I want us to build a driverless, battery-electric carrier that takes containers between the quay cranes and the yard. Terminal operators can't find drivers for the night shifts, and they want to stop burning diesel. Cranes put the boxes on and take them off, so it doesn't have to lift. Plan on 40 a year. Our own works does plate and sheet work, welding, machining, gear hobbing, hardening and paint, though we can't grind gear teeth. Suppliers cover castings, forgings, extrusions, mouldings, springs, hydraulics, drives and electronics.

It has to carry 65 t as two 20 ft boxes, or one 40 ft box, to ISO 668 (2,438 mm wide), resting on the load transfer areas of ISO 1496-1. Most trips are under 45 t. Top speed is 7 m/s, and it must start fully laden on a 4% ramp. Use 12.00 R24 port tyres, load index 181, because the terminals stock them. Crane drivers set a box down up to 100 mm off line sideways, sometimes hard, and nobody may stand there to steer it in. Keep the box's underside below 2 m, the length under 17 m, the width under 3.2 m when running straight, and the empty mass under 33 t.

There's no room to turn round on the quay, so it must run equally well both ways, get round a 10 m radius measured at its middle, and move off diagonally. The paving settles: one wheel can stand 80 mm higher than the rest, and all of them should stay on the ground. I'd like 15 km laden on a charge, and it should recharge by itself in half an hour. It works outside all year in rain and salt air. Lashers walk about near it, so it must stop for a person, even one lying down, and it must still stop when its main computer has failed.

---

**What 65 t asks of the tyres**

I plan for 29 t empty, so 94 t stands on the ground laden. On eight tyres that is 11.75 t each. In port work I estimate that this tyre bears 10.3 t at 7 m/s and 11.96 t at 1.4 m/s. With 4 t more for the extra axle, twelve tyres would carry 8.2 t each and run at full speed, but a third steered axle would take the middle of the vehicle, where the battery has to go. At 45 t aboard, eight tyres carry 9.25 t each. So I keep eight, in four twin wheels. A strain sensor on each axle arm weighs its wheel, and the safety controller allows 7 m/s up to 52 t, 2.8 up to 58 and 1.4 up to 65.

**A low deck over wheels that turn**

Steering each twin wheel on a kingpin puts the pin inboard of a 683 mm wide pair of tyres, so drive and braking forces wrench the steering. Instead, each axle sits in a bogie that turns as a whole under a 1,250 mm slewing ring. Both bogies are alike, and so are both ends of the vehicle.

The ring leaves 290 mm of frame depth over the axles. Between them the beams can drop. Half the payload, 319 kN, acts 2.72 m inside the bogie's axis, which is 867 kN m. At 290 mm deep throughout, the two beams have about 3.2 million mm³ and see 270 MPa. A hard landing could double that, past the yield of S355. So the beams deepen to 702 mm at mid span, where 11.3 million mm³ brings it to 77 MPa. Each beam is a box with a 20 mm outer web and a 10 mm inner one.

The frame is bolted from three welded modules, which keeps the longest to 6.25 m. At each joint they touch only on four pairs of pads, milled and drilled after welding, so bent plates and weld shrinkage don't set the fit.

**Steering force and what swings out**

Two 100 mm cylinders a bogie, one pushing and one pulling on 330 mm arms, give 331 kN at 250 bar. At 35° of lock that is 331 × 0.33 × cos 35° = 89 kN m. I estimate 80 for turning at rest under full load, so the margin is thin. The torque that it takes has to be measured on a first bogie under full load, and the cylinders need a larger bore if it's more than 89.

With the bogies opposed at 35°, the radius at the middle is 5,785 / tan 35° = 8.26 m. Turned alike, they give diagonal travel. Behind each axle the bogie carries a tail with inverters, brake valve and radiator. At full lock its corner reaches 2.36 m from the centreline. In a turn that still lies inside the path of the vehicle's outer corner.

**Keeping four wheels down without rolling over**

Each axle rocks ±3° on a 120 mm lengthwise pin. Left free, two such pins would let the deck fall over sideways, so four polyurethane buffers centre each axle. They only push. Two on each axle, at 12 kN/mm and 480 mm out, give 11,000 kN m per radian for the vehicle, and the laden deck leans about 1.6° at 0.2 g.

An 80 mm step tilts an axle by 0.038 rad, shared between both axles. That shifts 5,530 × 0.0192 / 2.086 = 51 kN between wheels, against 71 kN on each when empty.

**Drive at each twin wheel**

One motor an axle would need a differential. I use two motors an axle, each with its own inverter: 520 N m rated, 1,180 peak. Spur gears of 21 and 39 teeth, with two idlers between, carry the motor 696 mm out from the axle, clear of arm and rocker. A bought 6:1 planetary hub follows. The overall ratio is 11.1, so 7 m/s needs 1,215 rpm on an unloaded tyre. A loaded one rolls on a smaller radius, so the motor must exceed its listed 1,220; its maker has to confirm that. The 126 mm pinion then runs at 8 m/s, which hobbed, hardened teeth in an oil bath can bear. A 3,000 rpm motor on the same pinion would bring 20 m/s and need ground teeth.

Four wheels pull 81 kN at peak. A 4% ramp takes 37 kN and rolling about 14, so 30 are left to get moving. Rated pull is 35 kN, which holds only about 2% on a long climb.

Each axle arm is a box of four plates. The payload puts 159 kN on a twin wheel, 543 mm outside the rocker's foot: 87 kN m over 2.56 million mm³ is 34 MPa. A cast arm would need a pattern for 160 a year, and plate already does the job.

**Energy below, plant between the beams**

The packs are 1,600 mm wide, and only 1,400 mm is free between the beams. They hang below in a tube cradle and come out sideways for repair. Twelve lithium titanate modules of 104 V and 140 Ah hold 175 kWh. Rolling 15 km laden takes 14 kN × 15 km = 58 kWh, perhaps 105 with losses and auxiliaries. An automatic contact under the cradle charges at 400 A and 624 V, or 125 kWh in half an hour.

Hydraulics, chiller, cooler and the main cabinets sit between the beams under bolted aluminium hatches.

**Catching a box that comes down off line**

The boxes lie on wear-steel rails at 700 mm either side, right by the inner webs. Eight side guides stand in pairs 2,490 mm apart and flare at 45°, which catches the end of a box about 140 mm off line. Two pairs over the axles would do for a 40 ft box, but would leave the inner end of a 20 ft box up to 100 mm off line, where a guide allows 26. So two more pairs are bolted to the centre module, 500 mm either side of the middle. A 20 ft box against its end stop begins 6,375 − 6,058 = 317 mm from the middle, and the ramps of these guides start at 360, so it always lies between them. The mid covers meet the beams at 1,410 mm, 15 below the guides. End stops sit 12,750 mm apart.

**Seeing people and stopping**

Each end has two corner scanners and a third that looks out 192 mm above ground, low enough for a person lying down. Fields reach 14 m at 7 m/s. Pressure-sensitive bumper edges are the last resort, at creep speed. Stop signals run on two channels through safety modules, and pass through neither the vehicle controller nor our own lamp board. A stop cuts traction and steering, and springs set the brakes.

**Plate, sheet and rust at 40 a year**

Structure is mostly cut S355 plate, folded where it can be and welded. Covers are mostly 2 to 5 mm sheet, so no tooling is needed. Faces that must be true (ring seats, rocker bores, axle flanges) are finished after welding. The box beams have drains at their low points, paint, and wax sprayed inside.

Slewing rings, cylinders, motors, hubs, wheels, battery modules and scanners are bought.

**Lines through the pivot**

Cables and hoses run along the centre and drop through the steering tube, which has a 267 mm bore. An eight-way clamp there turns with the bogie, so the lines twist above it instead of rubbing.

**Building and servicing it**

The modules are welded, machined, painted and bolted. Each gear case is lined up and dowelled as a matched set. The axle, wheels on, goes up into its bogie, and the frame is lowered onto both. Guides, ends, plant, packs and covers follow. A wheel change starts with four bolts and a mudguard of about 88 kg, so it needs a hoist.

**What holds and what doesn't**

- Payload of 65 t: to be confirmed by the tyre maker. At 1.4 m/s straight ahead on even, level paving, and spread evenly, it leaves under 2% to spare, or 0.3% if the carrier comes out at 30.4 t, on tyre loads that I only estimate. A tight turn loads the outer tyres more and has to be taken slower. On the 80 mm step a laden tyre sees about 14.3 t, more than the 11.96 t it bears at 1.4 m/s, so it is missed there. The safety controller then stops the carrier, and its boxes have to come off before it moves on. I estimate that the tyre bears 14.85 t standing still; that is under 4% to spare, so the maker must confirm it too. The axle's tilt also sets a pair's tyres 370 × 0.038 = 14 mm apart in height, which loads one of them more and can use that up; the split has to be worked out from the tyre's stiffness. 7 m/s: to be confirmed likewise, and by the motor's maker, up to 52 t, spread evenly, straight ahead and on even paving; missed above that. It's also missed at 45 t if one 20 ft box holds 32.5 t of it, since the tyres at that end then bear 10.6 t each. The step's 51 kN adds 2.6 t to each tyre of a pair, so 45 t aboard already brings 11.85 t, about the most that 1.4 m/s allows, before the tilt loads one of them more. Do you need heavier loads to cross such steps, or 7 m/s with uneven loads and with more than 52 t? Then it takes twelve tyres, on hydraulic cylinders that share the load between the axles, since a stiff frame would throw it on the one that stands highest; and the battery has to go elsewhere. I estimate that the third axle adds at least 4 t, which brings the empty mass to 33.3 t or more, past your limit of 33 t.
- Starting on 4%: met by calculation for pull, 81 kN against 51. What the slope adds to the lower tyres is still to be worked out.
- Box underside 1,755 mm, length 15.26 m, width 2.85 m running straight: met.
- Load transfer areas, 350 to 725 mm from the box's middle: met with the box centred on the rails, which span 675 to 725. Missed against a guide, 26 mm off: the rails, with webs and hatches, must move that far inward.
- Empty mass: 29.3 t planned, perhaps 30.4, of 33; met on that estimate, and to be weighed.
- Radius 8.3 m, diagonal travel, both directions: met.
- Set-down error of 100 mm: met, at about 140, for a 40 ft box and both ends of a 20 ft box. What hard blows do to the guides is to be tested.
- 80 mm step: met, with 20 kN left on the lightest wheel, if the buffers stay under 12 × 71 / 51 = 16.7 kN/mm in frost, which their maker must confirm.
- 15 km and half-hour charge: to be tested.
- Stopping for people, the main computer's failure included: to be tested ahead of the vehicle. Missed for a person lying or crouching beside it, where the tail swings out, since the low scanners look out only at the ends and the corner ones sit over 1.3 m up. Both sides must get low scanners as well, which cover all that tails and wheels sweep; where they see past a turned bogie has to be worked out.
- Rain and salt: to be tested.

Other weak spots: a 45 ft box doesn't fit between the stops. Steering at rest under full load is slow, about 5°/s. At the rocking stop the tyre clears the mudguard by only about 25 mm, and a tyre that has grown in service takes about half of that.

The model that follows still lacks the low scanners at the sides, and its rails aren't moved yet. I won't release it for building until both are done, the tyre and motor makers have confirmed loads and speed and you have answered about the tyres.

design.py (build123d, millimetres) builds the pieces and their assembly, and ends with product, the parts list, where each made piece names the folder of its shop programs. Its other words: bodies: what moves as one, the first standing still; joins: how the copies of a body hold; joints: a tree, each at 0 in the pose drawn; stops: copies that meet at the end of a range; loops: pins that close a linkage; couples: gears, screws, belts and cables; rolls: how it runs on the floor; cables: drawn only; order: each copy with the way it comes from, and how far; show: about six seconds of the product at work; along: threaded on before the wire is fixed; bends: pressed aside as the other moves; carries: the load of its use; yearly: how many are made in a year; spec: the ratings, loads, sizes and flows of such a product; drives: what moves each axis; tools: tool points with their payload; tolerances: datums, sizes and fits that matter, by piece. Part 1 of 6:

FILE: design.py
"""Driverless electric port container carrier: a three-module frame on two turntable bogies, with the battery hung between them.

Pieces are drawn for end B (+y) and its right side (+x); end A is the same, turned half round.
Bogie pieces have their origin on the steering axis, at the floor. Round axle pieces lie along z, measured from the axle's middle.
"""
import math
from functools import cache

from build123d import *


# ---------------------------------------------------------------- frame
AXLE_Y = 5785
FRAME_END, FRAME_X, DECK_Z = 7340, 950, 1730
DECK_T, DECK_X, WEB_T, PLATE_T = 20, 942, 20, 15
INNER_X, INNER_T = 700, 10  # inner webs of the box beams
FLANGE_T, FLANGE_X, FLANGE_R = 20, 958, 60
BELLY_Y, BELLY_Z, BELLY_ANGLE = 5300, 1465, 6.9
KEEL_Y = 1850  # the beams run level over the battery
BOLSTER_T, BOLSTER_TONGUE = 25, 5020
SPLICE_X, SPLICE_R = 960, 60
SPLICE_TOP, SPLICE_KNEE, SPLICE_HEEL, SPLICE_FOOT = (3125, 1735), (3125, 1600), (2870, 1237), (2870, 1057)
SPLICE_BOLT_XS, SPLICE_BOLT_Z = (130, 370, 610), 1678
SPLICE_PAD_T, UPPER_PAD, UPPER_PAD_X, LOWER_PAD = 5, (860, 100), 510, (230, 70)  # two modules touch only on these pads
TIE_D, TIE_THREAD_PITCH, TIE_LENGTH, TIE_PITCH, TIE_Z, TIE_WASHER = 30, 3.5, 220, 72, 1093, (31, 56, 4)  # three bolts under each beam
GUSSET_LENGTH, GUSSET_T = 310, 20
SPLICE_BLOCK = (120, 80)  # bars behind the ears
MEMBER_Y, ANCHOR_Y, END_MEMBER_Y, ANCHOR_T, FLOOR_T = 1790, 4480, 6520, 25, 10  # cross members and floor
ANCHOR_DEPTH, RING_RIB_Y = 260, 295  # stiffeners behind the cylinders and over the slewing ring
HATCH_LENGTHS = {"Plant hatch": 1560, "Splice hatch": 900, "Steering hatch": 1920, "Cabinet hatch": 510}  # openings in the deck
CENTRE_HATCHES, END_HATCHES = {"Plant hatch": 900, "Splice hatch": 2450}, {"Splice hatch": 3750, "Steering hatch": 5480, "Cabinet hatch": 6950}  # their middles
HATCH_X, HATCH_LAP, HATCH_T, HATCH_SCREW_X = 625, 35, 5, 644
PAD, PAD_X, PAD_YS = (50, 3090, 25), 700, (1555, 4815)  # rails under the load transfer areas of ISO 1496-1 containers, 350 to 725 from the middle
DECK_BUFFER_D, DECK_BUFFER_X, DECK_BUFFER_YS, DECK_BUFFER_HS = 40, 805, (1595, 4170), (45, 30)
END_EAR = [(932, 1742), (750, 1742), (725, DECK_Z)]
ROW_D, UPPER_ROW_Z, LOWER_ROW_Z = 14, 1686, 1600
CENTRE_UPPER_ROW = (180, 850, 1030, 1200, 1340, 1500, 1680, 1850, 2060, 2190, 2580, 2720)
CENTRE_LOWER_ROW = (1500, 1850, 2060, 2190, 2580, 2720)
END_UPPER_ROW, END_LOWER_ROW = (4270, 4420, 4780, 7180, 7265), (4270, 4420, 4600, 4780, 4920)
BEAM_DRAIN_D, BEAM_DRAIN_X, KEEL_DRAIN_YS, END_DRAIN_EDGE, BOLSTER_DRAIN_Y = 25, 858, (400, 1400), 35, 6950  # at the low points of each box beam
PANEL_T, PANEL_TOP, PANEL_TIP = 2, 1584, 5350
INNER_PANEL_SCREWS = [(1850, 1120), (1850, 1545), (2790, 1230), (2990, 1545)]
OUTER_PANEL_SCREWS = [(2980, 1250), (3190, 1545), (4150, 1545), (5290, 1525)]
WEB_TOP, LOAD_Z = DECK_Z - DECK_T, DECK_Z + PAD[2]
SLOPE = math.tan(math.radians(BELLY_ANGLE))
KEEL_Z = BELLY_Z - (BELLY_Y - KEEL_Y) * SLOPE
FLOOR_Z = KEEL_Z + FLOOR_T
UNDER_KEEL, UNDER_BOLSTER = KEEL_Z - FLANGE_T, BELLY_Z - BOLSTER_T
WEB_END, SPLICE_BACK = FRAME_END - PLATE_T, SPLICE_PAD_T + PLATE_T
SPLICE_BOLTS = [(x, SPLICE_BOLT_Z) for x in SPLICE_BOLT_XS]

# ---------------------------------------------------------------- container guides
HORN_Y, HORN_HALF, HORN_BASE_T, HORN_BASE_HALF, SKIN_T, SKIN_R = 5775, 140, 20, 220, 8, 18
MID_HORN_Y = 500  # for the inner end of a 20 ft box, which begins 317 from the middle when the box lies against its end stop
GUIDE_X, GUIDE_TIP_X, GUIDE_TOP, THROAT_Z, HORN_FOOT_Z = 1245, 1420, 1940, 1818, 1435
LEDGE_Z = LOAD_Z - 20  # corner castings to ISO 1496-1 hang up to 17.5 below the rails' top, and stay clear
HORN_BELLY = [(1395, 1925), (1395, 1785), (1290, 1690), (1100, 1665), (1005, 1560), (1005, 1440)]
HORN_BOLTS = [(s * 190, z) for s in (1, -1) for z in (1505, 1590, 1678)]
HORN_RIB_Z, REFLECTOR, REFLECTOR_Z = 1636, (120, 100, 8), 1858
HORN_FOOT, HORN_PLUG_X = (70, 420, 10), 1255
STOP_T, STOP_INNER_X, STOP_FACE_Y, STOP_CREST_Y, STOP_BACK_Y, STOP_TOE_Z = 12, 730, 6375, 6505, 6575, 1785
STOP_BOLTS = [(6160, 1680), (6320, 1620), (6485, 1680)]
STOP_TUBE, STOP_TUBE_WALL, STOP_TUBE_HALF, STOP_TUBE_WINDOWS, STOP_WINDOW = 80, 5, 905, (725, 830), (54, 36, 6)
STOP_SLOT, STOP_WASHER = (26, 14, 7), (13, 24, 2.5)  # behind each outer window; the slots take up 6 a side in the frame's width

# ---------------------------------------------------------------- ends: corner fairings, end panel, hood, bumper
SHEET_T, SHEET_R = 3, 4
FOOT_Z, FOOT_T = 346, 8
FAIRING_PEAK, FAIRING_TOE, FAIRING_KNEE, FAIRING_EAVE = (1144, 7549, 1408), (1309, 7356, FOOT_Z + 0.4), (1300, 6545, 1285), (953, 7338, 1583)
FAIRING_HEEL_Y, FAIRING_RETURN = 6718, 75
FOOT_OUTLINE = [(1405, 6705), (1425, 7270), (890, 7550), (800, 7280), (1160, 7130), (1300, 6770)]
FOOT_BOLTS = [(1250, 7285), (1295, 7060), (1335, 6880)]
FOOT_CABLE = (1215, 7270)
STRUT_Y, STRUT_DEPTH, STRUT_T, STRUT_WEB_T, STRUT_HEAD_T = 7175, 150, 12, 10, 30  # box strut inside each corner
STRUT_INSIDE, STRUT_OUTSIDE = [(790, 1320), (1020, 1260), (1102, 1130), (1245, FOOT_Z)], [(1070, 1410), (1190, 1300), (1312, FOOT_Z)]
STRUT_BOLTS = [(x, STRUT_Y + y) for x in (810, 890) for y in (-112, 112)]
CARRIER_SETBACK, CARRIER_FOOT_X, CARRIER_TOP_X, CARRIER_TOP_Z = 33, 1188, 1008, 1140
CARRIER_SCREW_ZS, RETURN_SCREW_ZS = (410, 710, 1010, 1290), (410, 710, 1010)
LAMP_X, LAMP_LEAN, RED_Z, HEADLAMP_Z, AMBER_Z = 1165, 0.188, 1050, 808, 566
STRIP, STRIP_SCREW, HEADLAMP_D, HEADLAMP_NECK = (294, 30, 14), 136, 78, 24
BUTTON_AT, BUTTON_PLATE, MARKER_AT, MARKER_SCREW = (6870, 1215), (105, 98, 2), (6690, 1195), 45
ARM, ARM_LENGTH, ARM_AT, ARM_SCREW, ARM_POST = 40, 105, (7470, 1300), 10, 85
ARM_PLATE_T, WELD_NUTS = 6, {5: (10, 4), 6: (11, 5)}  # backing for the arm; DIN 929 nuts, across flats and high
SCANNER, SCANNER_AIM, SCANNER_AHEAD = (215, 115, 80), 50, 56
SCANNER_GLANDS, SCANNER_LEADS, SENSOR_LEAD = [(-15, 45), (-15, 72)], (47, 48), (1046, 7353)  # cable ways
GROMMET_HOLE, FOOT_HOLE, NOSE_CABLE_HOLE = 16, 20, 70
SENSOR_AT, SENSOR_D, SENSOR_H, SENSOR_SHELF_T, SENSOR_SCREWS = (1010, 7353, 1596), 84, 60, 6, [(15, 0), (-15, 0)]
NOSE_X, CHIN, NOSE_RIB_X, NOSE_PLATE_T = 1138, (681, 7335, 647), 450, 12
NOSE_BOLTS, HOOD_BOLTS = [(200, 1510), (580, 1510)], [(150, 1650), (520, 1650)]
NOSE_SCREW_AT = (930, 7395)
HOOD_FOOT, HOOD_CREST, HOOD_BACK_X, HOOD_BACK_T = (739, 7544, 1417), (508, 7455, 1904), 553, 12
HOOD_NOTCH, BAR_LAMP_Z = (222, 183, 1492), 1458
ANTENNA_Y, ANTENNA_D, ANTENNA_H, ANTENNA_BODY, ANTENNA_NUT = 7398, 84, 8, 35, (40, 46, 6)  # let into the hood's top; nut: thread, across flats, high
BUMPER_T, SKID_Z, FASCIA_Z, EDGE_Z = 10, 170, 270, 293
BUMPER_KNEE, BUMPER_TIP, BUMPER_WEB = (890, 7552), (1385, 7300), [(1160, 7215), (820, 7405)]
BUMPER_POST, BUMPER_POST_AT, EDGE_SECTION = 120, (1250, 7170), (30, 34)
BUMPER_HEEL_XS, BUMPER_HEEL_Y = (1375, 1290), 6830
EDGE_CLIP, SHORT_EDGE_CLIPS = (55, 54, 8), (-15, 150)
LOW_SCANNER, LOW_SCANNER_Z, SCAN_Z, SCAN_SLOT = (110, 90, 100), 278, 192, (800, 28)  # behind the bumper's web, looking out under it
LOW_SCANNER_SCREW, LOW_SCANNER_FLANGE_T, LOW_SCANNER_PLUG = 68, 6, (25, 15)  # the plug: above the middle, and long

# ---------------------------------------------------------------- mid covers, cradle and battery
COVER_X, COVER_Y, COVER_FOOT_Z, COVER_KNEE_Z, COVER_ROOT, COVER_SEAM, SHELF_T = 1329, 1415, 339, 1281, (962, 1780), 3, 6
COVER_ROOT_Z = 1410  # the covers pass below the middle horns
COVER_SCREWS = [(905, y) for y in (200, 750, 1300)]
CRADLE_X, CRADLE_Y, CRADLE_Z, BEARER_Z, CASE_Z, TUBE_W, TUBE_WALL = 860, 1800, 375, 455, 515, 100, 8
POST_LENGTH, POST_HEAD_T, CRADLE_BOLTS = 160, 20, [(770, 1598), (850, 1598), (900, 1700), (900, 1780)]
HANGER_W, HANGER_BOLTS = 60, [(x, y) for x in (780, 840) for y in (-60, 60)]  # between the packs
PACK_PANEL_SCREWS = [(810, 600), (810, 930)]
PACK_PANEL_TAB = (900, 625, 735)
CASE, CASE_Y, CASE_T, CASE_R = (1600, 1500, 390), 830, 4, 5
RIM_W, RIM_T, RIM_SCREW, GASKET_W, GASKET_T, GASKET_GAP = 36, 8, 26, 14, 6, 4  # a spacer frame sets the squeeze of the foam at a third
CASE_PLAY, CASE_STOP_X, CASE_STOP_T, CASE_STOP = 5, 500, 8, [(0, 0), (0, 90), (30, 142)]  # flared guides beside each pack
PACK_SEAT, PACK_SEAT_BEVEL, PACK_BOLT_X, PACK_WASHER, CASE_LUG = (80, 20), 30, 850, (17, 50, 3), (70, 125, 8)  # each pack is bolted down at its corners
CHARGER = (600, 210, 105)  # under the cradle
MODULE, MODULE_XS, MODULE_YS, MODULE_FOOT, RAIL = (500, 540, 320), (-515, 0, 515), (-250, 380), 290, (1560, 80, 12)
MODULE_POLE_X, MODULE_POLE_H, MODULE_PORTS = 200, 22, ((0, 36), (120, 30), (-120, 20))  # power, coolant and cell monitor: y and diameter
SWITCH_Y, SOCKET_D, SOCKET_COLLAR, SOCKET_TOP = -660, 110, (210, 150, 20), 440  # pack switch unit
SOCKET_SCREWS, SOCKET_BOSS_D, SOCKET_TAP_DEPTH = [(x, y) for x in (-80, 80) for y in (-45, 45)], 14, 11  # they hold the lid down round the socket
VENT_Z, VENT_NUT, VENT_NECK, CASE_DRAIN_YS = 300, (63, 70, 7), 16, MODULE_YS  # a vent in each end of a pack, a drain between each two rails

# ---------------------------------------------------------------- cabinets and plant between the beams
CABINET, ENTRY, ENTRY_Z, BACKPLATE, BACKPLATE_T = (760, 400, 190), (260, 50), 110, (480, 370), 8  # 140 is left at each end for lugs and plugs
CABINET_BOLTS = [(x, y) for x in (-120, 120) for y in (-165, 165)]
SLOT_XS, SLOT_FOOT = (-180, -60, 60, 180), 120
POWER_Y, CONTROL_Y, END_CABINET_Y, SAFETY_MODULE_H = -620, -1330, 6940, 50
BOARD, BOARD_X, BOARD_HOLES, SPACER_H = (160, 110, 1.6), 110, [(x, y) for x in (-75, 75) for y in (-50, 50)], 12
TERMINALS = {name: (x, y) for x, start, names in ((62, -39, ("end cable", "valve", "encoder", "lamps 1", "marker 1")),
                                                  (36, -32.5, ("switch", "bar lamp", "lamps 2", "marker 2")))
             for name, y in ((name, start + 13 * k) for k, name in enumerate(names))}
SAFETY_PORTS = {name: start + 10 * k for start, names in ((-95, ("bogie", "axle", "link", "valve", "encoder")),
                                                          (25, ("bumper 1", "button 1", "edge 1", "scanner 1", "button 2", "edge 2", "scanner 2", "bumper 2")))
                for k, name in enumerate(names)}
POWER_UNIT, POWER_UNIT_AT, CHILLER, CHILLER_AT, AUX_BATTERY, AUX_BATTERY_AT = (900, 600, 230), (0, 1200), (420, 400, 330), (-400, 480), (340, 400, 230), (400, 480)
COOLER, COOLER_AT, COOLER_FAN_D, COOLER_FAN_X = (1100, 620, 150), (0, 2360), 450, 260  # beyond the plant bay, where the frame is open below
TRAY_YS, TRAY_Z, TRAY_LAP = (1830, 2740), 1190, 30
COLLAR, COLLAR_WALL, NOSE_CABLE_AT = (245, 60), 6, (560, 7265)  # a hand reaches each pack's plug through a collar
DRAIN_D, FLOOR_DRAIN, CHARGE_HOLE, CHARGE_HOLE_AT = 40, (640, 1690), 80, (482, -170)
EARTH_AT, TAIL_EARTH_AT = (175, 170), (-60, -1230)
TRUNK_Z, ANCHOR_WINDOW_Z, CLAMP, CLAMP_BOLT = 1585, 1570, (360, 145, 30), (120, 90)
CLAMP_HOLES = {0: 14, 24: 28, -24: 28, 95: 26, -95: 26, 128: 14, -128: 8, 155: 8, -155: 10}  # x and diameter of each cable along the frame
VALVE, VALVE_Z, VALVE_BOLT_X = (280, 90, 100), 1425, 115

# ---------------------------------------------------------------- steering
STEER_RANGE, STEER_STOP, OIL_BAR = 35, 37.5, 250
RING_OD, RING_RACE, RING_ID, RING_H, RING_STEP, RING_OUTER_PCD, RING_INNER_PCD, RING_BOLT_COUNT = 1250, 1095, 930, 90, 12, 1190, 1000, 24
OUTER_SEAT, INNER_SEAT, SEAT_PROUD = (1060, 1290, 50), (890, 1090, 20), 5  # bore, outside, thickness
RING_DOWEL, RING_DOWEL_DEPTH, RING_DOWEL_PLAY = (20, 40), 23, 0.2  # two centre each ring; no machine here cuts a spigot so large
TILLER_TUBE, TILLER_COLLAR_D, TILLER_D, TILLER_SPIGOT_D, TILLER_PLAY, TILLER_TOP, TILLER_ARM = (299, 16), 298, 292, 284, 1, 1656, 330
TILLER_CLAMP_Z, TILLER_CLAMP_T, TILLER_LINES = 1380, 60, {(0, -100): 14, (0, 105): 10, (0, 0): 8, (-45, -95): 8, (95, 45): 26, (-95, 45): 26, (60, -40): 18, (-60, -40): 18}
CYLINDER_Z, CYLINDER_LENGTH, BORE_D, ROD_D, STROKE, EYE_W, EYE_D, LUG_T, PIN_D = 1590, 1180, 100, 56, 420, 60, 120, 25, 50
KEEPER, KEEPER_BOLT, KEEPER_BOLT_Y, KEEPER_DEPTH = (40, 110, 8), 26, 35, 7
STEER_BLOCK, STEER_BLOCK_R = (60, 80, 90), 720
ENCODER_Z, ENCODER_OD, HEAD_Y, HEAD_ARM_T = 1498, 304, 184, 6
HEAD_ARM_BOLTS, HEAD_ARM_TAP_DEPTH = [(0, 560), (0, 615)], 20
LUG_OFFSET, TILLER_BORE = EYE_W / 2 + 1 + LUG_T / 2, TILLER_TUBE[0] - 2 * TILLER_TUBE[1]
RING_TOP = UNDER_BOLSTER - SEAT_PROUD
BOGIE_Z, SEAT_TOP = RING_TOP - RING_H, RING_TOP + OUTER_SEAT[2]

# ---------------------------------------------------------------- bogie, tail and mudguards
TOP_T, BOGIE_X, BOGIE_SIDE_T, BULKHEAD_Y, SKID_FOOT_Z = 30, 660, 20, -705, 130
TOP_DRAIN_PCD, YOKE_WINDOW, YOKE_WINDOW_AT, TAIL_WINDOW, TAIL_WINDOW_AT = 800, (310, 102, 40), (285, 1211), (1200, 170, 50), (0, 1045)
YOKE_Y, YOKE_T, PIVOT_Z, PIVOT_D, PIVOT_PLAY, ROCK_RANGE = 244.5, 40, 1000, 120, 0.25, 3
YOKE_RIB_X, YOKE_RIB, GREASE_D, GREASE_OUTLET_D, NIPPLE_DEPTH = 100, (340, 380, 20), 9, 5, 10
CHEEK_Y, CHEEK_T, BUSH_OD, BUSH_LENGTH, BUSH_PRESS, BUSH_FLANGE = 190, 50, 140, 80, 0.09, (170, 8)
SLEEVE_OD, ROCKER_PLATE_T, ROCKER_ROOF, ROCKER_FLOOR = 180, 20, [(385, 972), (126, 1125)], (390, 865)  # they close the rocker to a box
BUFFER_X, BUFFER_Y, BUFFER_D, BUFFER_SEAT_Z, BUFFER_SHELF_Z, BUFFER_PLATE_T = 480, 82, 160, 990, 1090, 50
SADDLE_X, SADDLE_PLATE, SADDLE_BOLTS = 500, (200, 550, 40), [(x, y) for x in (-65, 10) for y in (-245, 245)]
TAIL_X, TAIL_NECK_X, TAIL_KNEE_Y, TAIL_SEAM_Y, TAIL_END_Y = 900, 770, -1135, -2000, -2820
TAIL_FOOT_Z, TAIL_END_Z, TAIL_T, TAIL_FLOOR_T, TAIL_TOP_T = 558, 982, 8, 12, 6
HATCH, HATCH_Y = (1600, 1400, 112), -1845
HATCH_SCREWS = [(s * (HATCH[0] / 2 + 24), y) for s in (1, -1) for y in (-600, 0, 600)]
LEDGE_TOP, LEDGE_T = 585, 12
GUARD_T, GUARD_R, GUARD_X, GUARD_CREASE_X, GUARD_WALL_T = 4, 5, 1405, 1300, 12
GUARD_EDGE, GUARD_CHAMFER = [(636, 530), (608, 882), (290, 1300)], (60, 94, 35)  # the knee is set out, between the tyre with the axle on its stop and the corner fairing in a turn
GUARD_BOLTS = [(y, z) for y in (-315, 315) for z in (1150, 1245)]  # from inside the bogie, clear of the tyres
INVERTER, INVERTER_AT = (330, 420, 130), (330, -1560)  # tail equipment
RADIATOR, RADIATOR_AT, BAFFLE_GAP = (900, 140, 340), (0, -2640), 3
OUTLET_SLOT, OUTLET_GRID, OUTLET_Z = (380, 36), (400, 50, 3, 7), 775  # 0.28 m2 behind the radiator
INLET_SLOT, INLET_GRID, INLET_AT = (260, 36), (0, 70, 1, 9), (710, -1600)  # 0.16 m2 in the floor, besides 0.2 in the bulkhead
MONITOR, MONITOR_AT = (160, 120, 60), (0, -1760)
PUMP, PUMP_AT, RESISTOR, RESISTOR_AT, BRAKE_VALVE, BRAKE_VALVE_AT = (200, 160, 150), (-330, -2250), (420, 180, 160), (300, -2250), (160, 140, 120), (0, -1400)
TOP_Z = BOGIE_Z - INNER_SEAT[2]
TOP_UNDER = TOP_Z - TOP_T
TAIL_FLOOR_Z = TAIL_FOOT_Z + TAIL_FLOOR_T

# ---------------------------------------------------------------- axle and wheels
WHEEL_Z, TYRE_W, TWIN_X, TWIN_OFFSET, TREAD_BLOCKS, TREAD_DEPTH = 613, 313, 1043, 185, 36, 22
BEAD_R, RIM_FLANGE_R, RIM_HALF, DISC_T, HUB_R, HUB_CAP_X, HUB_SEAM_X = 305, 358, 108, 14, 200, 1335, 1310
STUD_PCD, STUD_COUNT, HUB_PCD, HUB_BOLT_COUNT = 470, 10, 460, 10
STUD_PITCH, STUD_OUT, WHEEL_NUT, THRUST_WASHER = 1.5, 38, (36, 31), (50, 7)  # DIN 74361-3: across flats and high; its washer
ARM_H, AXLE_END, AXLE_FLANGE_D, AXLE_FLANGE_T, HUB_FLANGE_T, SPIGOT_D = 250, 625, 510, 45, 30, 160
CHORD_W, CHORD_T, ARM_WEB_Y, ARM_WEB_T, ROOT_FACE = 340, 40, 105, 20, 4  # the arm is a box of four plates, bevelled at 45 degrees down to the root face
ARM_FOOT_T, ARM_FOOT_BORE, SHAFT_END_ROOM = 55, 100, 3
LOAD_SENSOR, LOAD_SENSOR_X, LOAD_SENSOR_SCREW = (110, 30, 20), 320, 40
GEAR_MODULE, OUTPUT_TEETH, WHEEL_TEETH, PINION_TEETH, GEAR_W, BACKLASH, HUB_RATIO = 6, 39, 43, 21, 50, 0.4, 6
GEAR_PLANE, SEAT_D, COLLAR_D, COLLAR_W, STUB_D, STUB_END = 88, 60, 70, 10, 48, 315
SPLINE_MODULE, SPLINE_TEETH, SPLINE_BACKLASH, SPLINE_START = 1.25, 36, 0.1, 228
NECK_D, NECK_W, NECK_R, SLEEVE_START, SLEEVE_D, SLEEVE_SEAL = 41.5, 16, 3, 195, 80, (58, 6)  # the hob runs out in the neck
BEARING, RACE_D, RACE_RIB, END_FLOAT = (50, 90, 20), 59.5, (64, 4), 0.4  # NJ 210 roller bearings
SHOULDER_D, SPACER_BORE, SEAL_OD, SEAL_W, SEAL_STOP_D, LEAD_IN = 80, 50.3, 70, 7, 60, 0.8
RING_PRESS, GEAR_PRESS, SEAL_PRESS, PLAY = 0.02, 0.08, 0.2, 0.1  # on the diameter
KEY = (18, 11, 46, 7)  # DIN 6885: width, height, length, depth in the shaft
CENTRE_X, WALL_X, WALL_T, GEAR_CASE_HALF, GEAR_ROOM_HALF, CASE_BOLT_Z = 25, 145, 30, 210, 160, 185
OIL_PORT_Y, JACKING_Y = 430, 315  # filler above, drain below; threads that push the wall off
OIL_WAY, OIL_WAY_YS, OIL_WAY_Z = (140, 65), (370, 600), 125  # through the centre plate: oil below the shafts, air above
SIGHT_GLASS_AT = (63, 95)
MOTOR_D, MOTOR_END, MOTOR_FLANGE_T, MOTOR_PILOT = 380, 540, 30, 180
ACCUMULATOR_D, ACCUMULATOR_HALF, ACCUMULATOR_AT = 115, 330, (800, 325)
IDLER_YS = [GEAR_MODULE * (OUTPUT_TEETH + k * WHEEL_TEETH) / 2 for k in (1, 3)]
MOTOR_Y = IDLER_YS[1] + GEAR_MODULE * (WHEEL_TEETH + PINION_TEETH) / 2
GEAR_CASE_BOLTS = [(y, s * CASE_BOLT_Z) for s in (1, -1) for y in (260, 370)]
ARM_BOLTS = [(s * y, s * CASE_BOLT_Z) for s in (1, -1) for y in range(-171, 134, 76)]  # staggered: each bolt of either side has its own thread in the centre plate
DOWEL, DOWEL_DEPTH, DOWELS, ARM_DOWELS = (12, 40), 22, [(-CASE_BOLT_Z, 60), (700, -CASE_BOLT_Z)], [(-170, 0), (170, 0)]
MOTOR_BOLTS = [(MOTOR_Y + y * CASE_BOLT_Z, s * CASE_BOLT_Z) for s in (1, -1) for y in (1, -1)]
SHAFT_START, WALL_OUT, HUB_X = CENTRE_X - BEARING[2] + 0.5, WALL_X + WALL_T, AXLE_END + AXLE_FLANGE_T
ARM_START = WALL_OUT + ARM_FOOT_T
ARM_TOP = WHEEL_Z + ARM_H / 2
SADDLE_Z = ARM_TOP + SADDLE_PLATE[2]
RATIO = HUB_RATIO * OUTPUT_TEETH / PINION_TEETH
MOTOR_RATED, MOTOR_PEAK, EFFICIENCY = 520, 1180, 0.94  # N m at the motor; four wheels pull 81 kN at peak, which starts 95 t on a slope of 5%

CENTRE_DEPTH = 5
CLEARANCE = {3: 3.4, 5: 5.5, 6: 6.6, 8: 9, 10: 11, 12: 13.5, 16: 17.5, 20: 22, 24: 26, 30: 33}
COARSE_CLEARANCE = {6: 7, 10: 12}  # ISO 273 coarse, in pack lids, tail hatches and the cooler's base, whose screws stand 1.2 to 2.3 m apart
EDGE_BREAK = 0.5  # every cut edge of sheet and plate that isn't welded is dressed so by hand, before any coat; the solids keep square edges
ON_FLOOR = (Align.CENTER, Align.CENTER, Align.MIN)


# ================================================================ drawing aids
def outline(*corners, mode=Mode.ADD):
    """A polygon in the open sketch; a corner (u, v, r) is rounded."""
    face = Face(Wire.make_polygon([c[:2] for c in corners]))
    for u, v, radius in (c for c in corners if len(c) > 2):
        face = face.fillet_2d(radius, [face.vertices().sort_by_distance((u, v, 0))[0]])
    add(face if face.normal_at().Z > 0 else -face, mode=mode)


def both(corners):
    """The corners of one half, then those of its mirror image."""
    return [*corners, *((-c[0], *c[1:]) for c in reversed(corners))]


def oblong(u0, u1, v0, v1, *radius):
    return [(u0, v0, *radius), (u1, v0, *radius), (u1, v1, *radius), (u0, v1, *radius)]


def window(u0, u1, v0, v1, radius):
    outline(*oblong(u0, u1, v0, v1, radius), mode=Mode.SUBTRACT)


def holes(d, points):
    with Locations(*points):
        Circle(d / 2, mode=Mode.SUBTRACT)


def circle_of(pcd, count, start=0.0):
    return [(pcd / 2 * math.cos(a), pcd / 2 * math.sin(a)) for a in (math.radians(start + 360 * k / count) for k in range(count))]


def pierce(d, places, depth=12):
    """Holes through a wall of the open part, along each place's z."""
    with Locations(*places):
        Hole(d / 2, depth)


def lead_in(d, places):
    """Chamfers the mouths of bores; each place's z points out of its bore."""
    with Locations(*places):
        Cone(d / 2 - LEAD_IN, d / 2 + LEAD_IN, 2 * LEAD_IN, align=(Align.CENTER, Align.CENTER, Align.MAX), mode=Mode.SUBTRACT)


def dowel_holes(places):
    """Blind, reamed, and ending in the drill's point."""
    pierce(DOWEL[0], places, DOWEL_DEPTH)
    with Locations(*(place * Pos(0, 0, -DOWEL_DEPTH) for place in places)):
        Cone(0, DOWEL[0] / 2, 0.3 * DOWEL[0], align=(Align.CENTER, Align.CENTER, Align.MAX), mode=Mode.SUBTRACT)


def seat(point, way, across=None):
    """A place whose z points along way: where a screw's head bears."""
    return Plane(point, x_dir=across, z_dir=way).location


def plane_of(a, b, c, outward):
    normal = (Vector(b) - Vector(a)).cross(Vector(c) - Vector(a)).normalized()
    return Plane(a, z_dir=normal if normal.dot(Vector(outward)) > 0 else -normal)


def onto(plane, x=None, y=None, z=None):
    """The point of the plane that has the two coordinates given."""
    way, known = Vector(*(float(v is None) for v in (x, y, z))), Vector(*(v or 0 for v in (x, y, z)))
    return known + way * ((plane.origin - known).dot(plane.z_dir) / way.dot(plane.z_dir))


def crease(a, b, z):
    """The point at height z where two planes meet."""
    p, q = onto(a, y=0, z=z), onto(a, y=1000, z=z)
    return p + (q - p) * ((b.origin - p).dot(b.z_dir) / (q - p).dot(b.z_dir))


def flipped(v):
    return Vector(-Vector(v).X, Vector(v).Y, Vector(v).Z)


def sides_of(corners):
    return list(zip(corners, [*corners[1:], corners[0]]))


def fold(t, r, outward, *facets):
    """Sheet of thickness t behind flat facets; outward is the first facet's side. A facet is bent, at the inside radius r
    (or (ridge, valley)), from the first one before it that shares an edge; other shared edges stay open as seams."""
    facets = [[Vector(p) for p in f] for f in facets]
    normal = lambda f: sum((a.cross(b) for a, b in sides_of(f)), Vector()).normalized()
    same = lambda a, b: (a - b).length < 1e-4
    if normal(facets[0]).dot(Vector(outward)) < 0:
        facets[0].reverse()
    setback, bends = {}, []
    for j, facet in enumerate(facets):
        for i, earlier in enumerate(facets[:j]):
            if any(same(a, c) and same(b, d) for a, b in sides_of(earlier) for c, d in sides_of(facet)):
                facet.reverse()
            for m, (a, b) in enumerate(sides_of(earlier)):
                for n in (n for n, (c, d) in enumerate(sides_of(facet)) if same(a, d) and same(b, c)):
                    angle = normal(earlier).get_angle(normal(facet))
                    ridge = normal(earlier).cross(normal(facet)).dot(b - a) > 0
                    inside = r[not ridge] if isinstance(r, tuple) else r
                    bent = all(bend[2] != j for bend in bends)
                    reach = math.tan(math.radians(angle / 2)) * (inside + t * ridge if bent else t) + (0 if bent else 0.3)
                    setback[i, m] = setback[j, n] = reach
                    if bent:
                        bends.append((i, m, j, n, angle, -(inside + t) if ridge else inside))
    bent = {edge for i, m, j, n, *_ in bends for edge in ((i, m), (j, n))}

    # Each facet's edges move in to where their bends begin; a bend that ends within an edge gets a relief.
    edges, reliefs = {}, {}
    for i, facet in enumerate(facets):
        lines = [((b - a).normalized(), normal(facet).cross(b - a).normalized(), setback.get((i, m), 0)) for m, (a, b) in enumerate(sides_of(facet))]
        for m, corner in enumerate(facet):
            (u, p, s), (v, q, w), before = lines[m - 1], lines[m], (i, (m - 1) % len(facet))
            if u.cross(v).length > 1e-6:
                end = start = corner + p * s + u * ((w - s * p.dot(q)) / u.dot(q))
            elif s > w:
                end, start = corner + p * s, corner + u * 2 * t
                reliefs[before] = [corner + p * (s + t), start + p * (s + t)]
            else:
                end, start = corner - u * 2 * t, corner + q * w
                reliefs[before] = [end + q * (w + t), corner + q * (w + t)]
            edges.setdefault(before, [None, None])[1] = end
            edges.setdefault((i, m), [None, None])[0] = start

    solids = []
    for i, m, j, n, angle, pivot in bends:
        way, out = (edges[i, m][1] - edges[i, m][0]).normalized(), normal(facets[i])
        ends = [[((i, m), 0), ((j, n), 1)], [((i, m), 1), ((j, n), 0)]]
        for sign, pair in zip((1, -1), ends):
            beside = [(k, (e + (1 if side else -1)) % len(facets[k])) for (k, e), side in pair]
            limit = max(sign * edges[edge][side].dot(way) for edge, side in pair) + t * any(b in bent for b in beside)
            for (edge, side), other in zip(pair, beside):
                short = limit - sign * edges[edge][side].dot(way)
                edges[edge][side] += way * sign * short
                near, far = edges[other][1 - side], edges[other][side]
                if other in bent and short > 1e-6:
                    reliefs.setdefault(edge if side else other, [edges[edge][side] - way * sign * short])
                elif short > 1:
                    edges[other][1 - side] = near + (far - near).normalized() * min(2 * short + t, 0.4 * (far - near).length)
                elif short > 1e-6:
                    edges[other][1 - side] = edges[edge][side]
        a, b = edges[i, m]
        section = Face(Wire.make_polygon([a, b, b - out * t, a - out * t]))
        solids.append(Solid.revolve(section, angle, Axis(a + out * pivot, out.cross(normal(facets[j])))))
    for i, facet in enumerate(facets):
        corners = [p for m in range(len(facet)) for p in (*edges[i, m], *reliefs.get((i, m), ()))]
        corners = [a for a, b in sides_of(corners) if not same(a, b)]
        solids.append(Solid.extrude(Face(Wire.make_polygon(corners)), -normal(facet) * t))
    return solids[0].fuse(*solids[1:], tol=1e-4).clean()


def strip(path, u0, u1, axis):
    """The facets of a strip from u0 to u1 along the axis (0, 1, 2), bent at each point of the path in the other two coordinates."""
    point = lambda p, u: (*p[:axis], u, *p[axis:])
    return [[point(a, u0), point(a, u1), point(b, u1), point(b, u0)] for a, b in zip(path, path[1:])]


def gear_face(teeth, module=GEAR_MODULE, backlash=BACKLASH, addendum=1.0):
    """Involute teeth of 20 degrees with the root that a hob leaves; one of them lies on +x."""
    pitch_r, dedendum, slope = module * teeth / 2, 1.25 * module, math.tan(math.radians(20))
    base_r, tip_r, root_r = pitch_r * math.cos(math.radians(20)), pitch_r + addendum * module, pitch_r - dedendum
    half_tooth, corner = (math.pi * module / 2 - backlash) / 2, 0.25 * module
    involute = lambda r: math.tan(a := math.acos(base_r / r)) - a
    flank = []
    for roll in (math.radians(a) for a in (0, 20, 40, 55, 64, 70)):
        side = (dedendum - corner) * math.tan(roll)
        touch = Vector(root_r + corner * (1 - math.cos(roll)), side + corner * math.sin(roll))
        flank.append((touch.length, (half_tooth + dedendum * slope + corner * math.tan(math.radians(35)) + side) / pitch_r - math.atan2(touch.Y, touch.X)))
    form_r = flank[-1][0]
    flank += [(r, half_tooth / pitch_r + involute(pitch_r) - involute(r)) for r in (form_r + (tip_r - form_r) * k / 6 for k in range(1, 7))]
    at = lambda r, a: Vector(r * math.cos(a), r * math.sin(a))
    edges = []
    for middle in (math.tau * k / teeth for k in range(teeth)):
        up, down = ([at(r, middle + s * half) for r, half in flank[::-s]] for s in (-1, 1))
        edges += [Edge.make_spline(up), Edge.make_three_point_arc(up[-1], at(tip_r, middle), down[0]), Edge.make_spline(down),
                  Edge.make_three_point_arc(down[-1], at(root_r, middle + math.pi / teeth), at(root_r, middle + math.tau / teeth - flank[0][1]))]
    return Face(Wire(edges))


def stepped(start, *steps, bevel=1):
    """The outside of a shaft as (radius, z), from (diameter, end) steps; both ends have a lead-in."""
    points, z = [], start
    for d, end in steps:
        points += [(d / 2, z), (d / 2, end)]
        z = end
    (r0, z0), (r1, z1) = points[0], points[-1]
    return [(r0 - bevel, z0), (r0, z0 + bevel), *points[1:-1], (r1, z1 - bevel), (r1 - bevel, z1)]


def turned(outside, bore=0, bevel=0.5, centres=0):
    """The half section of a turned piece, in the open sketch; centres: 1 for a centre hole below, 2 for one at each end."""
    z0, z1, r, mouth = outside[0][1], outside[-1][1], bore / 2, CENTRE_DEPTH * math.tan(math.radians(30))
    axis = [*([(mouth, z1), (0, z1 - CENTRE_DEPTH)] if centres > 1 else [(0, z1)]), *([(0, z0 + CENTRE_DEPTH), (mouth, z0)] if centres else [(0, z0)])]
    outline(*outside, *([(r + bevel, z1), (r, z1 - bevel), (r, z0 + bevel), (r + bevel, z0)] if bore else axis))


# ================================================================ frame
def belly(y):
    """Lower edge of the webs."""
    return BELLY_Z - (BELLY_Y - y) * SLOPE


def under_flange(y):
    return belly(y) - FLANGE_T / math.cos(math.radians(BELLY_ANGLE))


def splice_line(offset, top):
    """A line beside the joint between two modules, from top down to the webs' lower edge."""
    drop = offset * math.tan(math.atan2(SPLICE_KNEE[0] - SPLICE_HEEL[0], SPLICE_KNEE[1] - SPLICE_HEEL[1]) / 2)
    return [(SPLICE_TOP[0] + offset, top), (SPLICE_KNEE[0] + offset, SPLICE_KNEE[1] - drop, SPLICE_R + offset),
            (SPLICE_HEEL[0] + offset, SPLICE_HEEL[1] - drop, SPLICE_R - offset), (SPLICE_HEEL[0] + offset, belly(SPLICE_HEEL[0] + offset))]


# Rain that enters the box beams by the rows of holes leaves by the drains. Their insides are primed before they are closed, and sprayed with cavity wax through the holes
CENTRE_WEB = both([*splice_line(-SPLICE_BACK, WEB_TOP), (KEEL_Y, KEEL_Z, FLANGE_R)])
END_WEB = [*splice_line(SPLICE_BACK, WEB_TOP), (BELLY_Y, BELLY_Z), (WEB_END, BELLY_Z), (WEB_END, WEB_TOP)]
SPLICE_SLANT = plane_of((0, *SPLICE_KNEE), (1, *SPLICE_KNEE), (0, *SPLICE_HEEL), (0, 1, 0))
FLANGE_LEAN = FLANGE_T * math.sin(math.radians(BELLY_ANGLE))
SPLICE_BLOCK_HALF, SPLICE_BLOCK_X, TIE_XS = (FLANGE_X - INNER_X) / 2 - GUSSET_T, (FLANGE_X + INNER_X) / 2, (-TIE_PITCH, 0, TIE_PITCH)
END_FLANGE_LENGTH = (BELLY_Y - FLANGE_LEAN - SPLICE_HEEL[0] - SPLICE_BACK) / math.cos(math.radians(BELLY_ANGLE))


@cache
def make_centre_web():
    with BuildPart() as web:
        with BuildSketch(Plane.YZ):
            outline(*CENTRE_WEB)
            holes(ROW_D, both([(y, UPPER_ROW_Z) for y in CENTRE_UPPER_ROW] + [(y, LOWER_ROW_Z) for y in CENTRE_LOWER_ROW]))
            holes(8, both(INNER_PANEL_SCREWS))
            holes(20, both([(MID_HORN_Y + y, z) for y, z in HORN_BOLTS]))
        extrude(amount=WEB_T / 2, both=True)
    return web.part


@cache
def make_centre_inner_web():
    with BuildPart() as web:
        with BuildSketch(Plane.YZ):
            outline(*CENTRE_WEB)
        extrude(amount=INNER_T / 2, both=True)
    return web.part


@cache
def make_centre_flange():
    end = SPLICE_HEEL[0] - SPLICE_BACK - FLANGE_LEAN
    with BuildPart() as flange:
        add(fold(FLANGE_T, FLANGE_R, (0, 0, 1), *strip([(-end, belly(end)), (-KEEL_Y, KEEL_Z), (KEEL_Y, KEEL_Z), (end, belly(end))], INNER_X, FLANGE_X, 0)))
        pierce(20, [Pos(x, s * y, KEEL_Z) for x, y in CRADLE_BOLTS for s in (1, -1)], 25)
        pierce(16, [Pos(*p, KEEL_Z) for p in HANGER_BOLTS], 25)
        pierce(12, [Pos(x, s * y, KEEL_Z) for x, y in COVER_SCREWS for s in (1, -1)], 25)
        pierce(BEAM_DRAIN_D, [Pos(BEAM_DRAIN_X, s * y, KEEL_Z) for y in KEEL_DRAIN_YS for s in (1, -1)], 25)
    return flange.part


def hatch_screws(name, middle=0):
    reach, pitches = HATCH_LENGTHS[name] / 2 - 30, math.ceil(HATCH_LENGTHS[name] / 400)
    return both([(HATCH_SCREW_X, middle + reach * (2 * k / pitches - 1)) for k in range(pitches + 1)])


def hatchway(name, middle):
    window(-HATCH_X, HATCH_X, middle - HATCH_LENGTHS[name] / 2, middle + HATCH_LENGTHS[name] / 2, 60)
    holes(8, hatch_screws(name, middle))


@cache
def make_deck_hatch(name):
    """Bedded on sealant, it keeps rain and falling twistlocks out; the cooler's fans draw air past the plant from below, through the cross members' windows."""
    with BuildPart() as hatch:
        with BuildSketch():
            RectangleRounded(2 * (HATCH_X + HATCH_LAP), HATCH_LENGTHS[name] + 2 * HATCH_LAP, 20)
            holes(CLEARANCE[8], hatch_screws(name))
        extrude(amount=HATCH_T)
    return hatch.part


@cache
def make_centre_deck():
    with BuildPart() as deck:
        with BuildSketch():
            Rectangle(2 * DECK_X, 2 * (SPLICE_TOP[0] - SPLICE_BACK))
            for s in (1, -1):
                for name, middle in CENTRE_HATCHES.items():
                    hatchway(name, s * middle)
                holes(10, both([(DECK_BUFFER_X, s * DECK_BUFFER_YS[0])]))
        extrude(amount=DECK_T)
    return deck.part


@cache
def make_deck_buffer(height):
    """Gives way until the container lies on the rails."""
    r = DECK_BUFFER_D / 2
    with BuildPart() as buffer:
        with BuildSketch(Plane.XZ):
            outline((0, -16), (5, -16), (5, 0), (r, 0), (r, 5), (r - 4, height, 12), (0, height))
        revolve()
    return buffer.part


@cache
def make_cross_member():
    with BuildPart() as member:
        with BuildSketch(Plane.XZ):
            outline(*oblong(-INNER_X, INNER_X, FLOOR_Z, WEB_TOP))
            window(-560, 560, 1390, 1620, 60)
            holes(10, both([(CLAMP_BOLT[0], TRUNK_Z + CLAMP_BOLT[1])]))
        extrude(amount=PLATE_T / 2, both=True)
    return member.part


def feet(size, at=(0, 0)):
    """The four bolts of a unit that stands on a base plate."""
    return [(at[0] + a * (size[0] / 2 - 30), at[1] + b * (size[1] / 2 + 20)) for a in (1, -1) for b in (1, -1)]


PLANT_FEET = feet(POWER_UNIT, POWER_UNIT_AT) + feet(CHILLER, CHILLER_AT) + feet(AUX_BATTERY, AUX_BATTERY_AT)
EARTH_POINTS = [(EARTH_AT[0], s * EARTH_AT[1]) for s in (-1, 1)]


@cache
def make_plant_floor():
    """Drains at its corners, beyond the packs."""
    with BuildPart() as floor:
        with BuildSketch():
            Rectangle(2 * INNER_X, 2 * CRADLE_Y)
            holes(COLLAR[0] - 2 * COLLAR_WALL, [(0, s * (CASE_Y + SWITCH_Y)) for s in (1, -1)])
            holes(DRAIN_D, both([(FLOOR_DRAIN[0], s * FLOOR_DRAIN[1]) for s in (1, -1)]))
            holes(CHARGE_HOLE, [CHARGE_HOLE_AT])
            holes(10, PLANT_FEET + EARTH_POINTS + [(x, y + middle) for middle in (POWER_Y, CONTROL_Y) for x, y in CABINET_BOLTS])
        extrude(amount=FLOOR_T)
    return floor.part


@cache
def make_floor_collar():
    """Keeps water and oil on the floor away from the pack's socket below."""
    return make_ring(COLLAR[0] - 2 * COLLAR_WALL, *COLLAR)


@cache
def make_cooler_tray():
    """Shuts the bay round the cooler, so that its warm air leaves downward and stays out."""
    x, y = (size / 2 - TRAY_LAP for size in COOLER[:2])
    with BuildPart() as tray:
        with BuildSketch():
            outline(*oblong(-INNER_X, INNER_X, *TRAY_YS))
            window(-x, x, COOLER_AT[1] - y, COOLER_AT[1] + y, 60)
            holes(10, feet(COOLER, COOLER_AT))
        extrude(amount=FLOOR_T)
    return tray.part


def splice_plate(way):
    """A bulkhead bent to the slanted joint, and set back from it by its pads; its two ears reach under the beams. Its holes are drilled after welding."""
    (y0, z0), (y1, z1, _), (y2, z2, _), (y3, _) = splice_line(way * SPLICE_PAD_T, SPLICE_TOP[1])
    z3, radii = SPLICE_FOOT[1], (SPLICE_R - SPLICE_BACK, SPLICE_R + SPLICE_PAD_T)
    arch = onto(SPLICE_SLANT.offset(way * SPLICE_PAD_T), x=INNER_X - 10, z=1340)
    slant = both([(SPLICE_X, y1, z1), (SPLICE_X, y2, z2), (arch.X, y2, z2), tuple(arch)])
    ears = [[(s * SPLICE_X, y2, z2), (s * SPLICE_X, y3, z3), (s * arch.X, y3, z3), (s * arch.X, y2, z2)] for s in (1, -1)]
    with BuildPart() as plate:
        add(fold(PLATE_T, radii, (0, -way, 0), slant, both([(SPLICE_X, y0, z0), (SPLICE_X, y1, z1)]), *ears))
        with BuildSketch(Plane(onto(SPLICE_SLANT, x=0, z=1465), x_dir=(1, 0, 0), z_dir=SPLICE_SLANT.z_dir)):
            RectangleRounded(520, 140, 40)
        extrude(amount=2 * PLATE_T, both=True, mode=Mode.SUBTRACT)
        pierce(CLEARANCE[24], [seat((x, y0, z), (0, 1, 0)) for x, z in both(SPLICE_BOLTS)], 20)
        pierce(CLEARANCE[TIE_D], [seat((x, y3, z), (0, 1, 0)) for x, z in both([(SPLICE_BLOCK_X + u, TIE_Z) for u in TIE_XS])], 20)
    return plate.part


@cache
def make_centre_splice():
    return splice_plate(-1)


@cache
def make_end_splice():
    return splice_plate(1)


def splice_pad(size, d, xs):
    """Welded on 3 mm too thick. All four of a joint are then milled and drilled in one setting of the module, which takes out the errors of bending and welding.
    Their faces stay bare; at a friction of 0.2 the twelve bolts hold 750 kN of shear, against 450 when a box lands."""
    with BuildPart() as pad:
        with BuildSketch():
            RectangleRounded(*size, 10)
            holes(CLEARANCE[d], [(x, 0) for x in xs])
        extrude(amount=SPLICE_PAD_T)
    return pad.part

@cache
def make_upper_pad():
    return splice_pad(UPPER_PAD, 24, [x - UPPER_PAD_X for x in SPLICE_BOLT_XS])


@cache
def make_lower_pad():
    return splice_pad(LOWER_PAD, TIE_D, TIE_XS)


def gusset(way):
    root = SPLICE_FOOT[0] + way * SPLICE_BACK
    tip = root + way * GUSSET_LENGTH
    with BuildPart() as plate:
        with BuildSketch(Plane.YZ):
            outline((root, SPLICE_FOOT[1]), (root, under_flange(root)), (tip, under_flange(tip)), (tip, under_flange(tip) - 12), (root + way * 40, SPLICE_FOOT[1]))
        extrude(amount=GUSSET_T / 2, both=True)
    return plate.part


@cache
def make_centre_gusset():
    return gusset(-1)


@cache
def make_end_gusset():
    return gusset(1)


def splice_block(hole):
    """Takes the pull of the tie bolts to the gussets: 170 kN each when laden and 340 when a box lands, against a preload of 390. Drilled after welding, with the pads."""
    with BuildPart() as block:
        with BuildSketch(Plane.XZ):
            Rectangle(2 * SPLICE_BLOCK_HALF, SPLICE_BLOCK[1])
            holes(hole, [(x, 0) for x in TIE_XS])
        extrude(amount=SPLICE_BLOCK[0] / 2, both=True)
    return block.part


@cache
def make_centre_splice_block():
    return splice_block(TIE_D)


@cache
def make_end_splice_block():
    return splice_block(CLEARANCE[TIE_D])


@cache
def make_end_web():
    with BuildPart() as web:
        with BuildSketch(Plane.YZ):
            outline(*END_WEB)
            holes(ROW_D, [(y, UPPER_ROW_Z) for y in END_UPPER_ROW] + [(y, LOWER_ROW_Z) for y in END_LOWER_ROW])
            holes(8, OUTER_PANEL_SCREWS)
            holes(20, [(HORN_Y + y, z) for y, z in HORN_BOLTS] + STOP_BOLTS)
        extrude(amount=WEB_T / 2, both=True)
    return web.part


@cache
def make_end_inner_web():
    with BuildPart() as web:
        with BuildSketch(Plane.YZ):
            outline(*END_WEB)
        extrude(amount=INNER_T / 2, both=True)
    return web.part


@cache
def make_end_flange():
    with BuildPart() as flange:
        Box(FLANGE_X - INNER_X, END_FLANGE_LENGTH, FLANGE_T, align=(Align.CENTER, Align.MIN, Align.MAX))
        pierce(BEAM_DRAIN_D, [Pos(0, END_DRAIN_EDGE)], 25)
    return flange.part


@cache
def make_bolster():
    """Carries the seat of the slewing ring and closes the underside of the end module."""
    with BuildPart() as bolster:
        with BuildSketch():
            outline(*both([(INNER_X, BOLSTER_TONGUE - AXLE_Y), (INNER_X, BELLY_Y - AXLE_Y), (FRAME_X, BELLY_Y - AXLE_Y), (FRAME_X, WEB_END - AXLE_Y)]))
            Circle(OUTER_SEAT[1] / 2, mode=Mode.SUBTRACT)
            holes(20, both([(x, y - AXLE_Y) for x, y in STRUT_BOLTS]))
            holes(10, [(x, y + END_CABINET_Y - AXLE_Y) for x, y in CABINET_BOLTS])
            holes(NOSE_CABLE_HOLE, both([(NOSE_CABLE_AT[0], NOSE_CABLE_AT[1] - AXLE_Y)]))
            holes(BEAM_DRAIN_D, both([(BEAM_DRAIN_X, BOLSTER_DRAIN_Y - AXLE_Y)]))
        extrude(amount=BOLSTER_T)
    return bolster.part


@cache
def make_end_deck():
    with BuildPart() as deck:
        with BuildSketch():
            outline(*oblong(-DECK_X, DECK_X, SPLICE_TOP[0] + SPLICE_BACK, WEB_END))
            for name, middle in END_HATCHES.items():
                hatchway(name, middle)
            holes(10, both([(DECK_BUFFER_X, DECK_BUFFER_YS[1])]))
        extrude(amount=DECK_T)
    return deck.part


@cache
def make_anchor_member():
    """The cross member that the steering cylinders push on."""
    with BuildPart() as member:
        with BuildSketch(Plane.XZ):
            outline(*oblong(-INNER_X, INNER_X, belly(ANCHOR_Y), WEB_TOP))
            window(-215, 215, 1505, 1635, 40)
            holes(10, both([(VALVE_BOLT_X, VALVE_Z), (CLAMP_BOLT[0], ANCHOR_WINDOW_Z + CLAMP_BOLT[1])]))
        extrude(amount=ANCHOR_T / 2, both=True)
    return member.part


@cache
def make_anchor_flange():
    """With the deck above it, spans the cylinders' 196 kN from beam to beam."""
    with BuildPart() as flange:
        Box(2 * INNER_X, ANCHOR_DEPTH, FLANGE_T, align=ON_FLOOR)
    return flange.part


@cache
def make_anchor_rib():
    with BuildPart() as rib:
        Box(WEB_T, ANCHOR_DEPTH, WEB_TOP - belly(ANCHOR_Y) - FLANGE_T, align=ON_FLOOR)
    return rib.part


def ring_rib(y):
    """Reaches from the beam over the slewing ring's seat."""
    near = max(y - WEB_T / 2, 0)
    toe, step = (round(math.sqrt((d / 2) ** 2 - near ** 2)) + 8 for d in OUTER_SEAT[:2])
    with BuildPart() as rib:
        with BuildSketch(Plane.XZ):
            outline((INNER_X, BELLY_Z), (INNER_X, WEB_TOP), (HATCH_X, WEB_TOP), (toe, SEAT_TOP + 15), (toe, SEAT_TOP), (step, SEAT_TOP), (step, BELLY_Z))
        extrude(amount=WEB_T / 2, both=True)
    return rib.part


@cache
def make_ring_rib():
    return ring_rib(RING_RIB_Y)


@cache
def make_middle_ring_rib():
    return ring_rib(0)


@cache
def make_cable_clamp():
    """Sold in two halves with rubber inserts; drawn shut, as one piece"""
    with BuildPart() as clamp:
        with BuildSketch():
            outline(*oblong(-CLAMP[0] / 2, CLAMP[0] / 2, -35, CLAMP[1] - 35, 8))
            holes(CLEARANCE[10], both([CLAMP_BOLT]))
            for x, d in CLAMP_HOLES.items():
                holes(d + 1, [(x, 0)])
        extrude(amount=CLAMP[2])
    return clamp.part


@cache
def make_grommet(hole, wall, bore):
    """Its flange lies on z = 0, and its lip snaps behind the wall."""
    r = hole / 2
    with BuildPart() as grommet:
        with BuildSketch(Plane.XZ):
            outline((bore / 2, 2), (r + 3, 2), (r + 3, 0), (r, 0), (r, -wall), (r + 1.5, -wall), (r - 1, -wall - 3), (bore / 2, -wall - 3))
        revolve()
    return grommet.part


@cache
def make_window_trim(opening, wall):
    """Rubber channel round the edge of a window that cables and hoses pass."""
    w, h, r = opening
    with BuildPart() as trim:
        for z, lip, depth in ((-wall / 2 - 3, 6, 3), (-wall / 2, 0, wall), (wall / 2, 6, 3)):
            with BuildSketch(Plane.XY.offset(z)):
                RectangleRounded(w + 2 * lip, h + 2 * lip, r + lip)
                RectangleRounded(w - 8, h - 8, r - 4, mode=Mode.SUBTRACT)
            extrude(amount=depth)
    return trim.part


@cache
def make_end_member():
    with BuildPart() as member:
        with BuildSketch(Plane.XZ):
            outline(*oblong(-INNER_X, INNER_X, BELLY_Z, WEB_TOP))
            window(-480, 480, 1525, 1650, 40)
        extrude(amount=PLATE_T / 2, both=True)
    return member.part


@cache
def make_end_plate():
    with BuildPart() as plate:
        with BuildSketch(Plane.XZ):
            outline(*both([(FRAME_X, UNDER_BOLSTER), (FRAME_X, DECK_Z - 10), *END_EAR]))
            holes(CLEARANCE[12], both(NOSE_BOLTS + HOOD_BOLTS))
            holes(30, [(0, 1510)])
        extrude(amount=PLATE_T / 2, both=True)
    return plate.part


@cache
def make_landing_pad():
    with BuildPart() as pad:
        Box(*PAD, align=ON_FLOOR)
    return pad.part


@cache
def make_sensor_shelf():
    x, y = FRAME_X - SENSOR_AT[0], FRAME_END - SENSOR_AT[1]
    with BuildPart() as shelf:
        with BuildSketch():
            outline((x, y - 90), (30, y - 30, 20), (30, 30, 20), (x + 20, 30), (x, y))
            holes(CLEARANCE[6], SENSOR_SCREWS)
        extrude(amount=SENSOR_SHELF_T / 2, both=True)
    return shelf.part


@cache
def make_inner_side_panel():
    start = COVER_ROOT[1] + 4
    with BuildPart() as panel:
        with BuildSketch(Plane.YZ):
            _, knee, heel, foot = splice_line(-SPLICE_BACK - 6, PANEL_TOP)
            top = heel[0] + (knee[0] - heel[0]) * (PANEL_TOP - heel[1]) / (knee[1] - heel[1])
            outline((start, PANEL_TOP), (top, PANEL_TOP), heel[:2], (foot[0], foot[1] + 6), (KEEL_Y, KEEL_Z + 6), (start, KEEL_Z + 6))
            holes(CLEARANCE[8], INNER_PANEL_SCREWS)
        extrude(amount=PANEL_T / 2, both=True)
    return panel.part


@cache
def make_outer_side_panel():
    with BuildPart() as panel:
        with BuildSketch(Plane.YZ):
            _, knee, heel, foot = splice_line(SPLICE_BACK + 6, PANEL_TOP)
            top = heel[0] + (knee[0] - heel[0]) * (PANEL_TOP - heel[1]) / (knee[1] - heel[1])
            outline((top, PANEL_TOP), heel[:2], (foot[0], foot[1] + 6), (PANEL_TIP, belly(PANEL_TIP) + 6), (PANEL_TIP, PANEL_TOP))
            holes(CLEARANCE[8], OUTER_PANEL_SCREWS)
        extrude(amount=PANEL_T / 2, both=True)
    return panel.part


# ================================================================ container guides
HORN_ROOT = FRAME_X + HORN_BASE_T
HORN_FACE = [(GUIDE_X, LEDGE_Z - PLATE_T), (GUIDE_X, THROAT_Z), (GUIDE_X + GUIDE_TOP - THROAT_Z, GUIDE_TOP), (GUIDE_TIP_X, GUIDE_TOP)]
UNDER_HORN = plane_of(*((x, y, z) for (x, z), y in zip((*HORN_BELLY[2:4], HORN_BELLY[3]), (0, 0, 1))), (0, 0, -1))
HORN_PLUG = seat(onto(UNDER_HORN, x=HORN_PLUG_X, y=0), UNDER_HORN.z_dir)
STOP_WIDTH = FRAME_X - STOP_INNER_X - STOP_T
STOP_X, STOP_TUBE_Z = FRAME_X - STOP_WIDTH / 2, DECK_Z + STOP_TUBE / 2
STOP_FACE = [(STOP_FACE_Y, DECK_Z), (STOP_FACE_Y, STOP_TOE_Z), (STOP_CREST_Y, GUIDE_TOP), (STOP_BACK_Y, GUIDE_TOP), (STOP_BACK_Y, DECK_Z)]


@cache
def make_horn_base():
    with BuildPart() as base:
        with BuildSketch(Plane.YZ.offset(FRAME_X)):
            outline(*oblong(-HORN_BASE_HALF, HORN_BASE_HALF, HORN_FOOT_Z - 5, LEDGE_Z, 10))
            holes(CLEARANCE[20], HORN_BOLTS)
        extrude(amount=HORN_BASE_T)
    return base.part


@cache
def make_horn_cheek():
    with BuildPart() as cheek:
        with BuildSketch(Plane.XZ):
            outline((HORN_ROOT, HORN_FOOT_Z), (HORN_ROOT, LEDGE_Z), (GUIDE_X, LEDGE_Z), *HORN_FACE[1:3], (GUIDE_TIP_X, GUIDE_TOP, 12),
                    (GUIDE_TIP_X, 1785, 150), (1300, 1662, 130), (1035, 1625, 140), (1035, HORN_FOOT_Z))
            window(1140, 1180, 1692, 1716, 3)
            holes(9, [(1145, 1676), (1175, 1676)])
        extrude(amount=PLATE_T / 2, both=True)
    return cheek.part


@cache
def make_horn_ramp():
    """Flares at 45 degrees and centres the container's side rail."""
    with BuildPart() as ramp:
        add(fold(SKIN_T, SKIN_R, (-1, 0, 0), *strip(HORN_FACE, -HORN_HALF, HORN_HALF, 1)))
    return ramp.part


@cache
def make_horn_ledge():
    with BuildPart() as ledge:
        Box(GUIDE_X - HORN_ROOT, 2 * HORN_HALF, PLATE_T, align=(Align.MIN, Align.CENTER, Align.MAX))
    return ledge.part
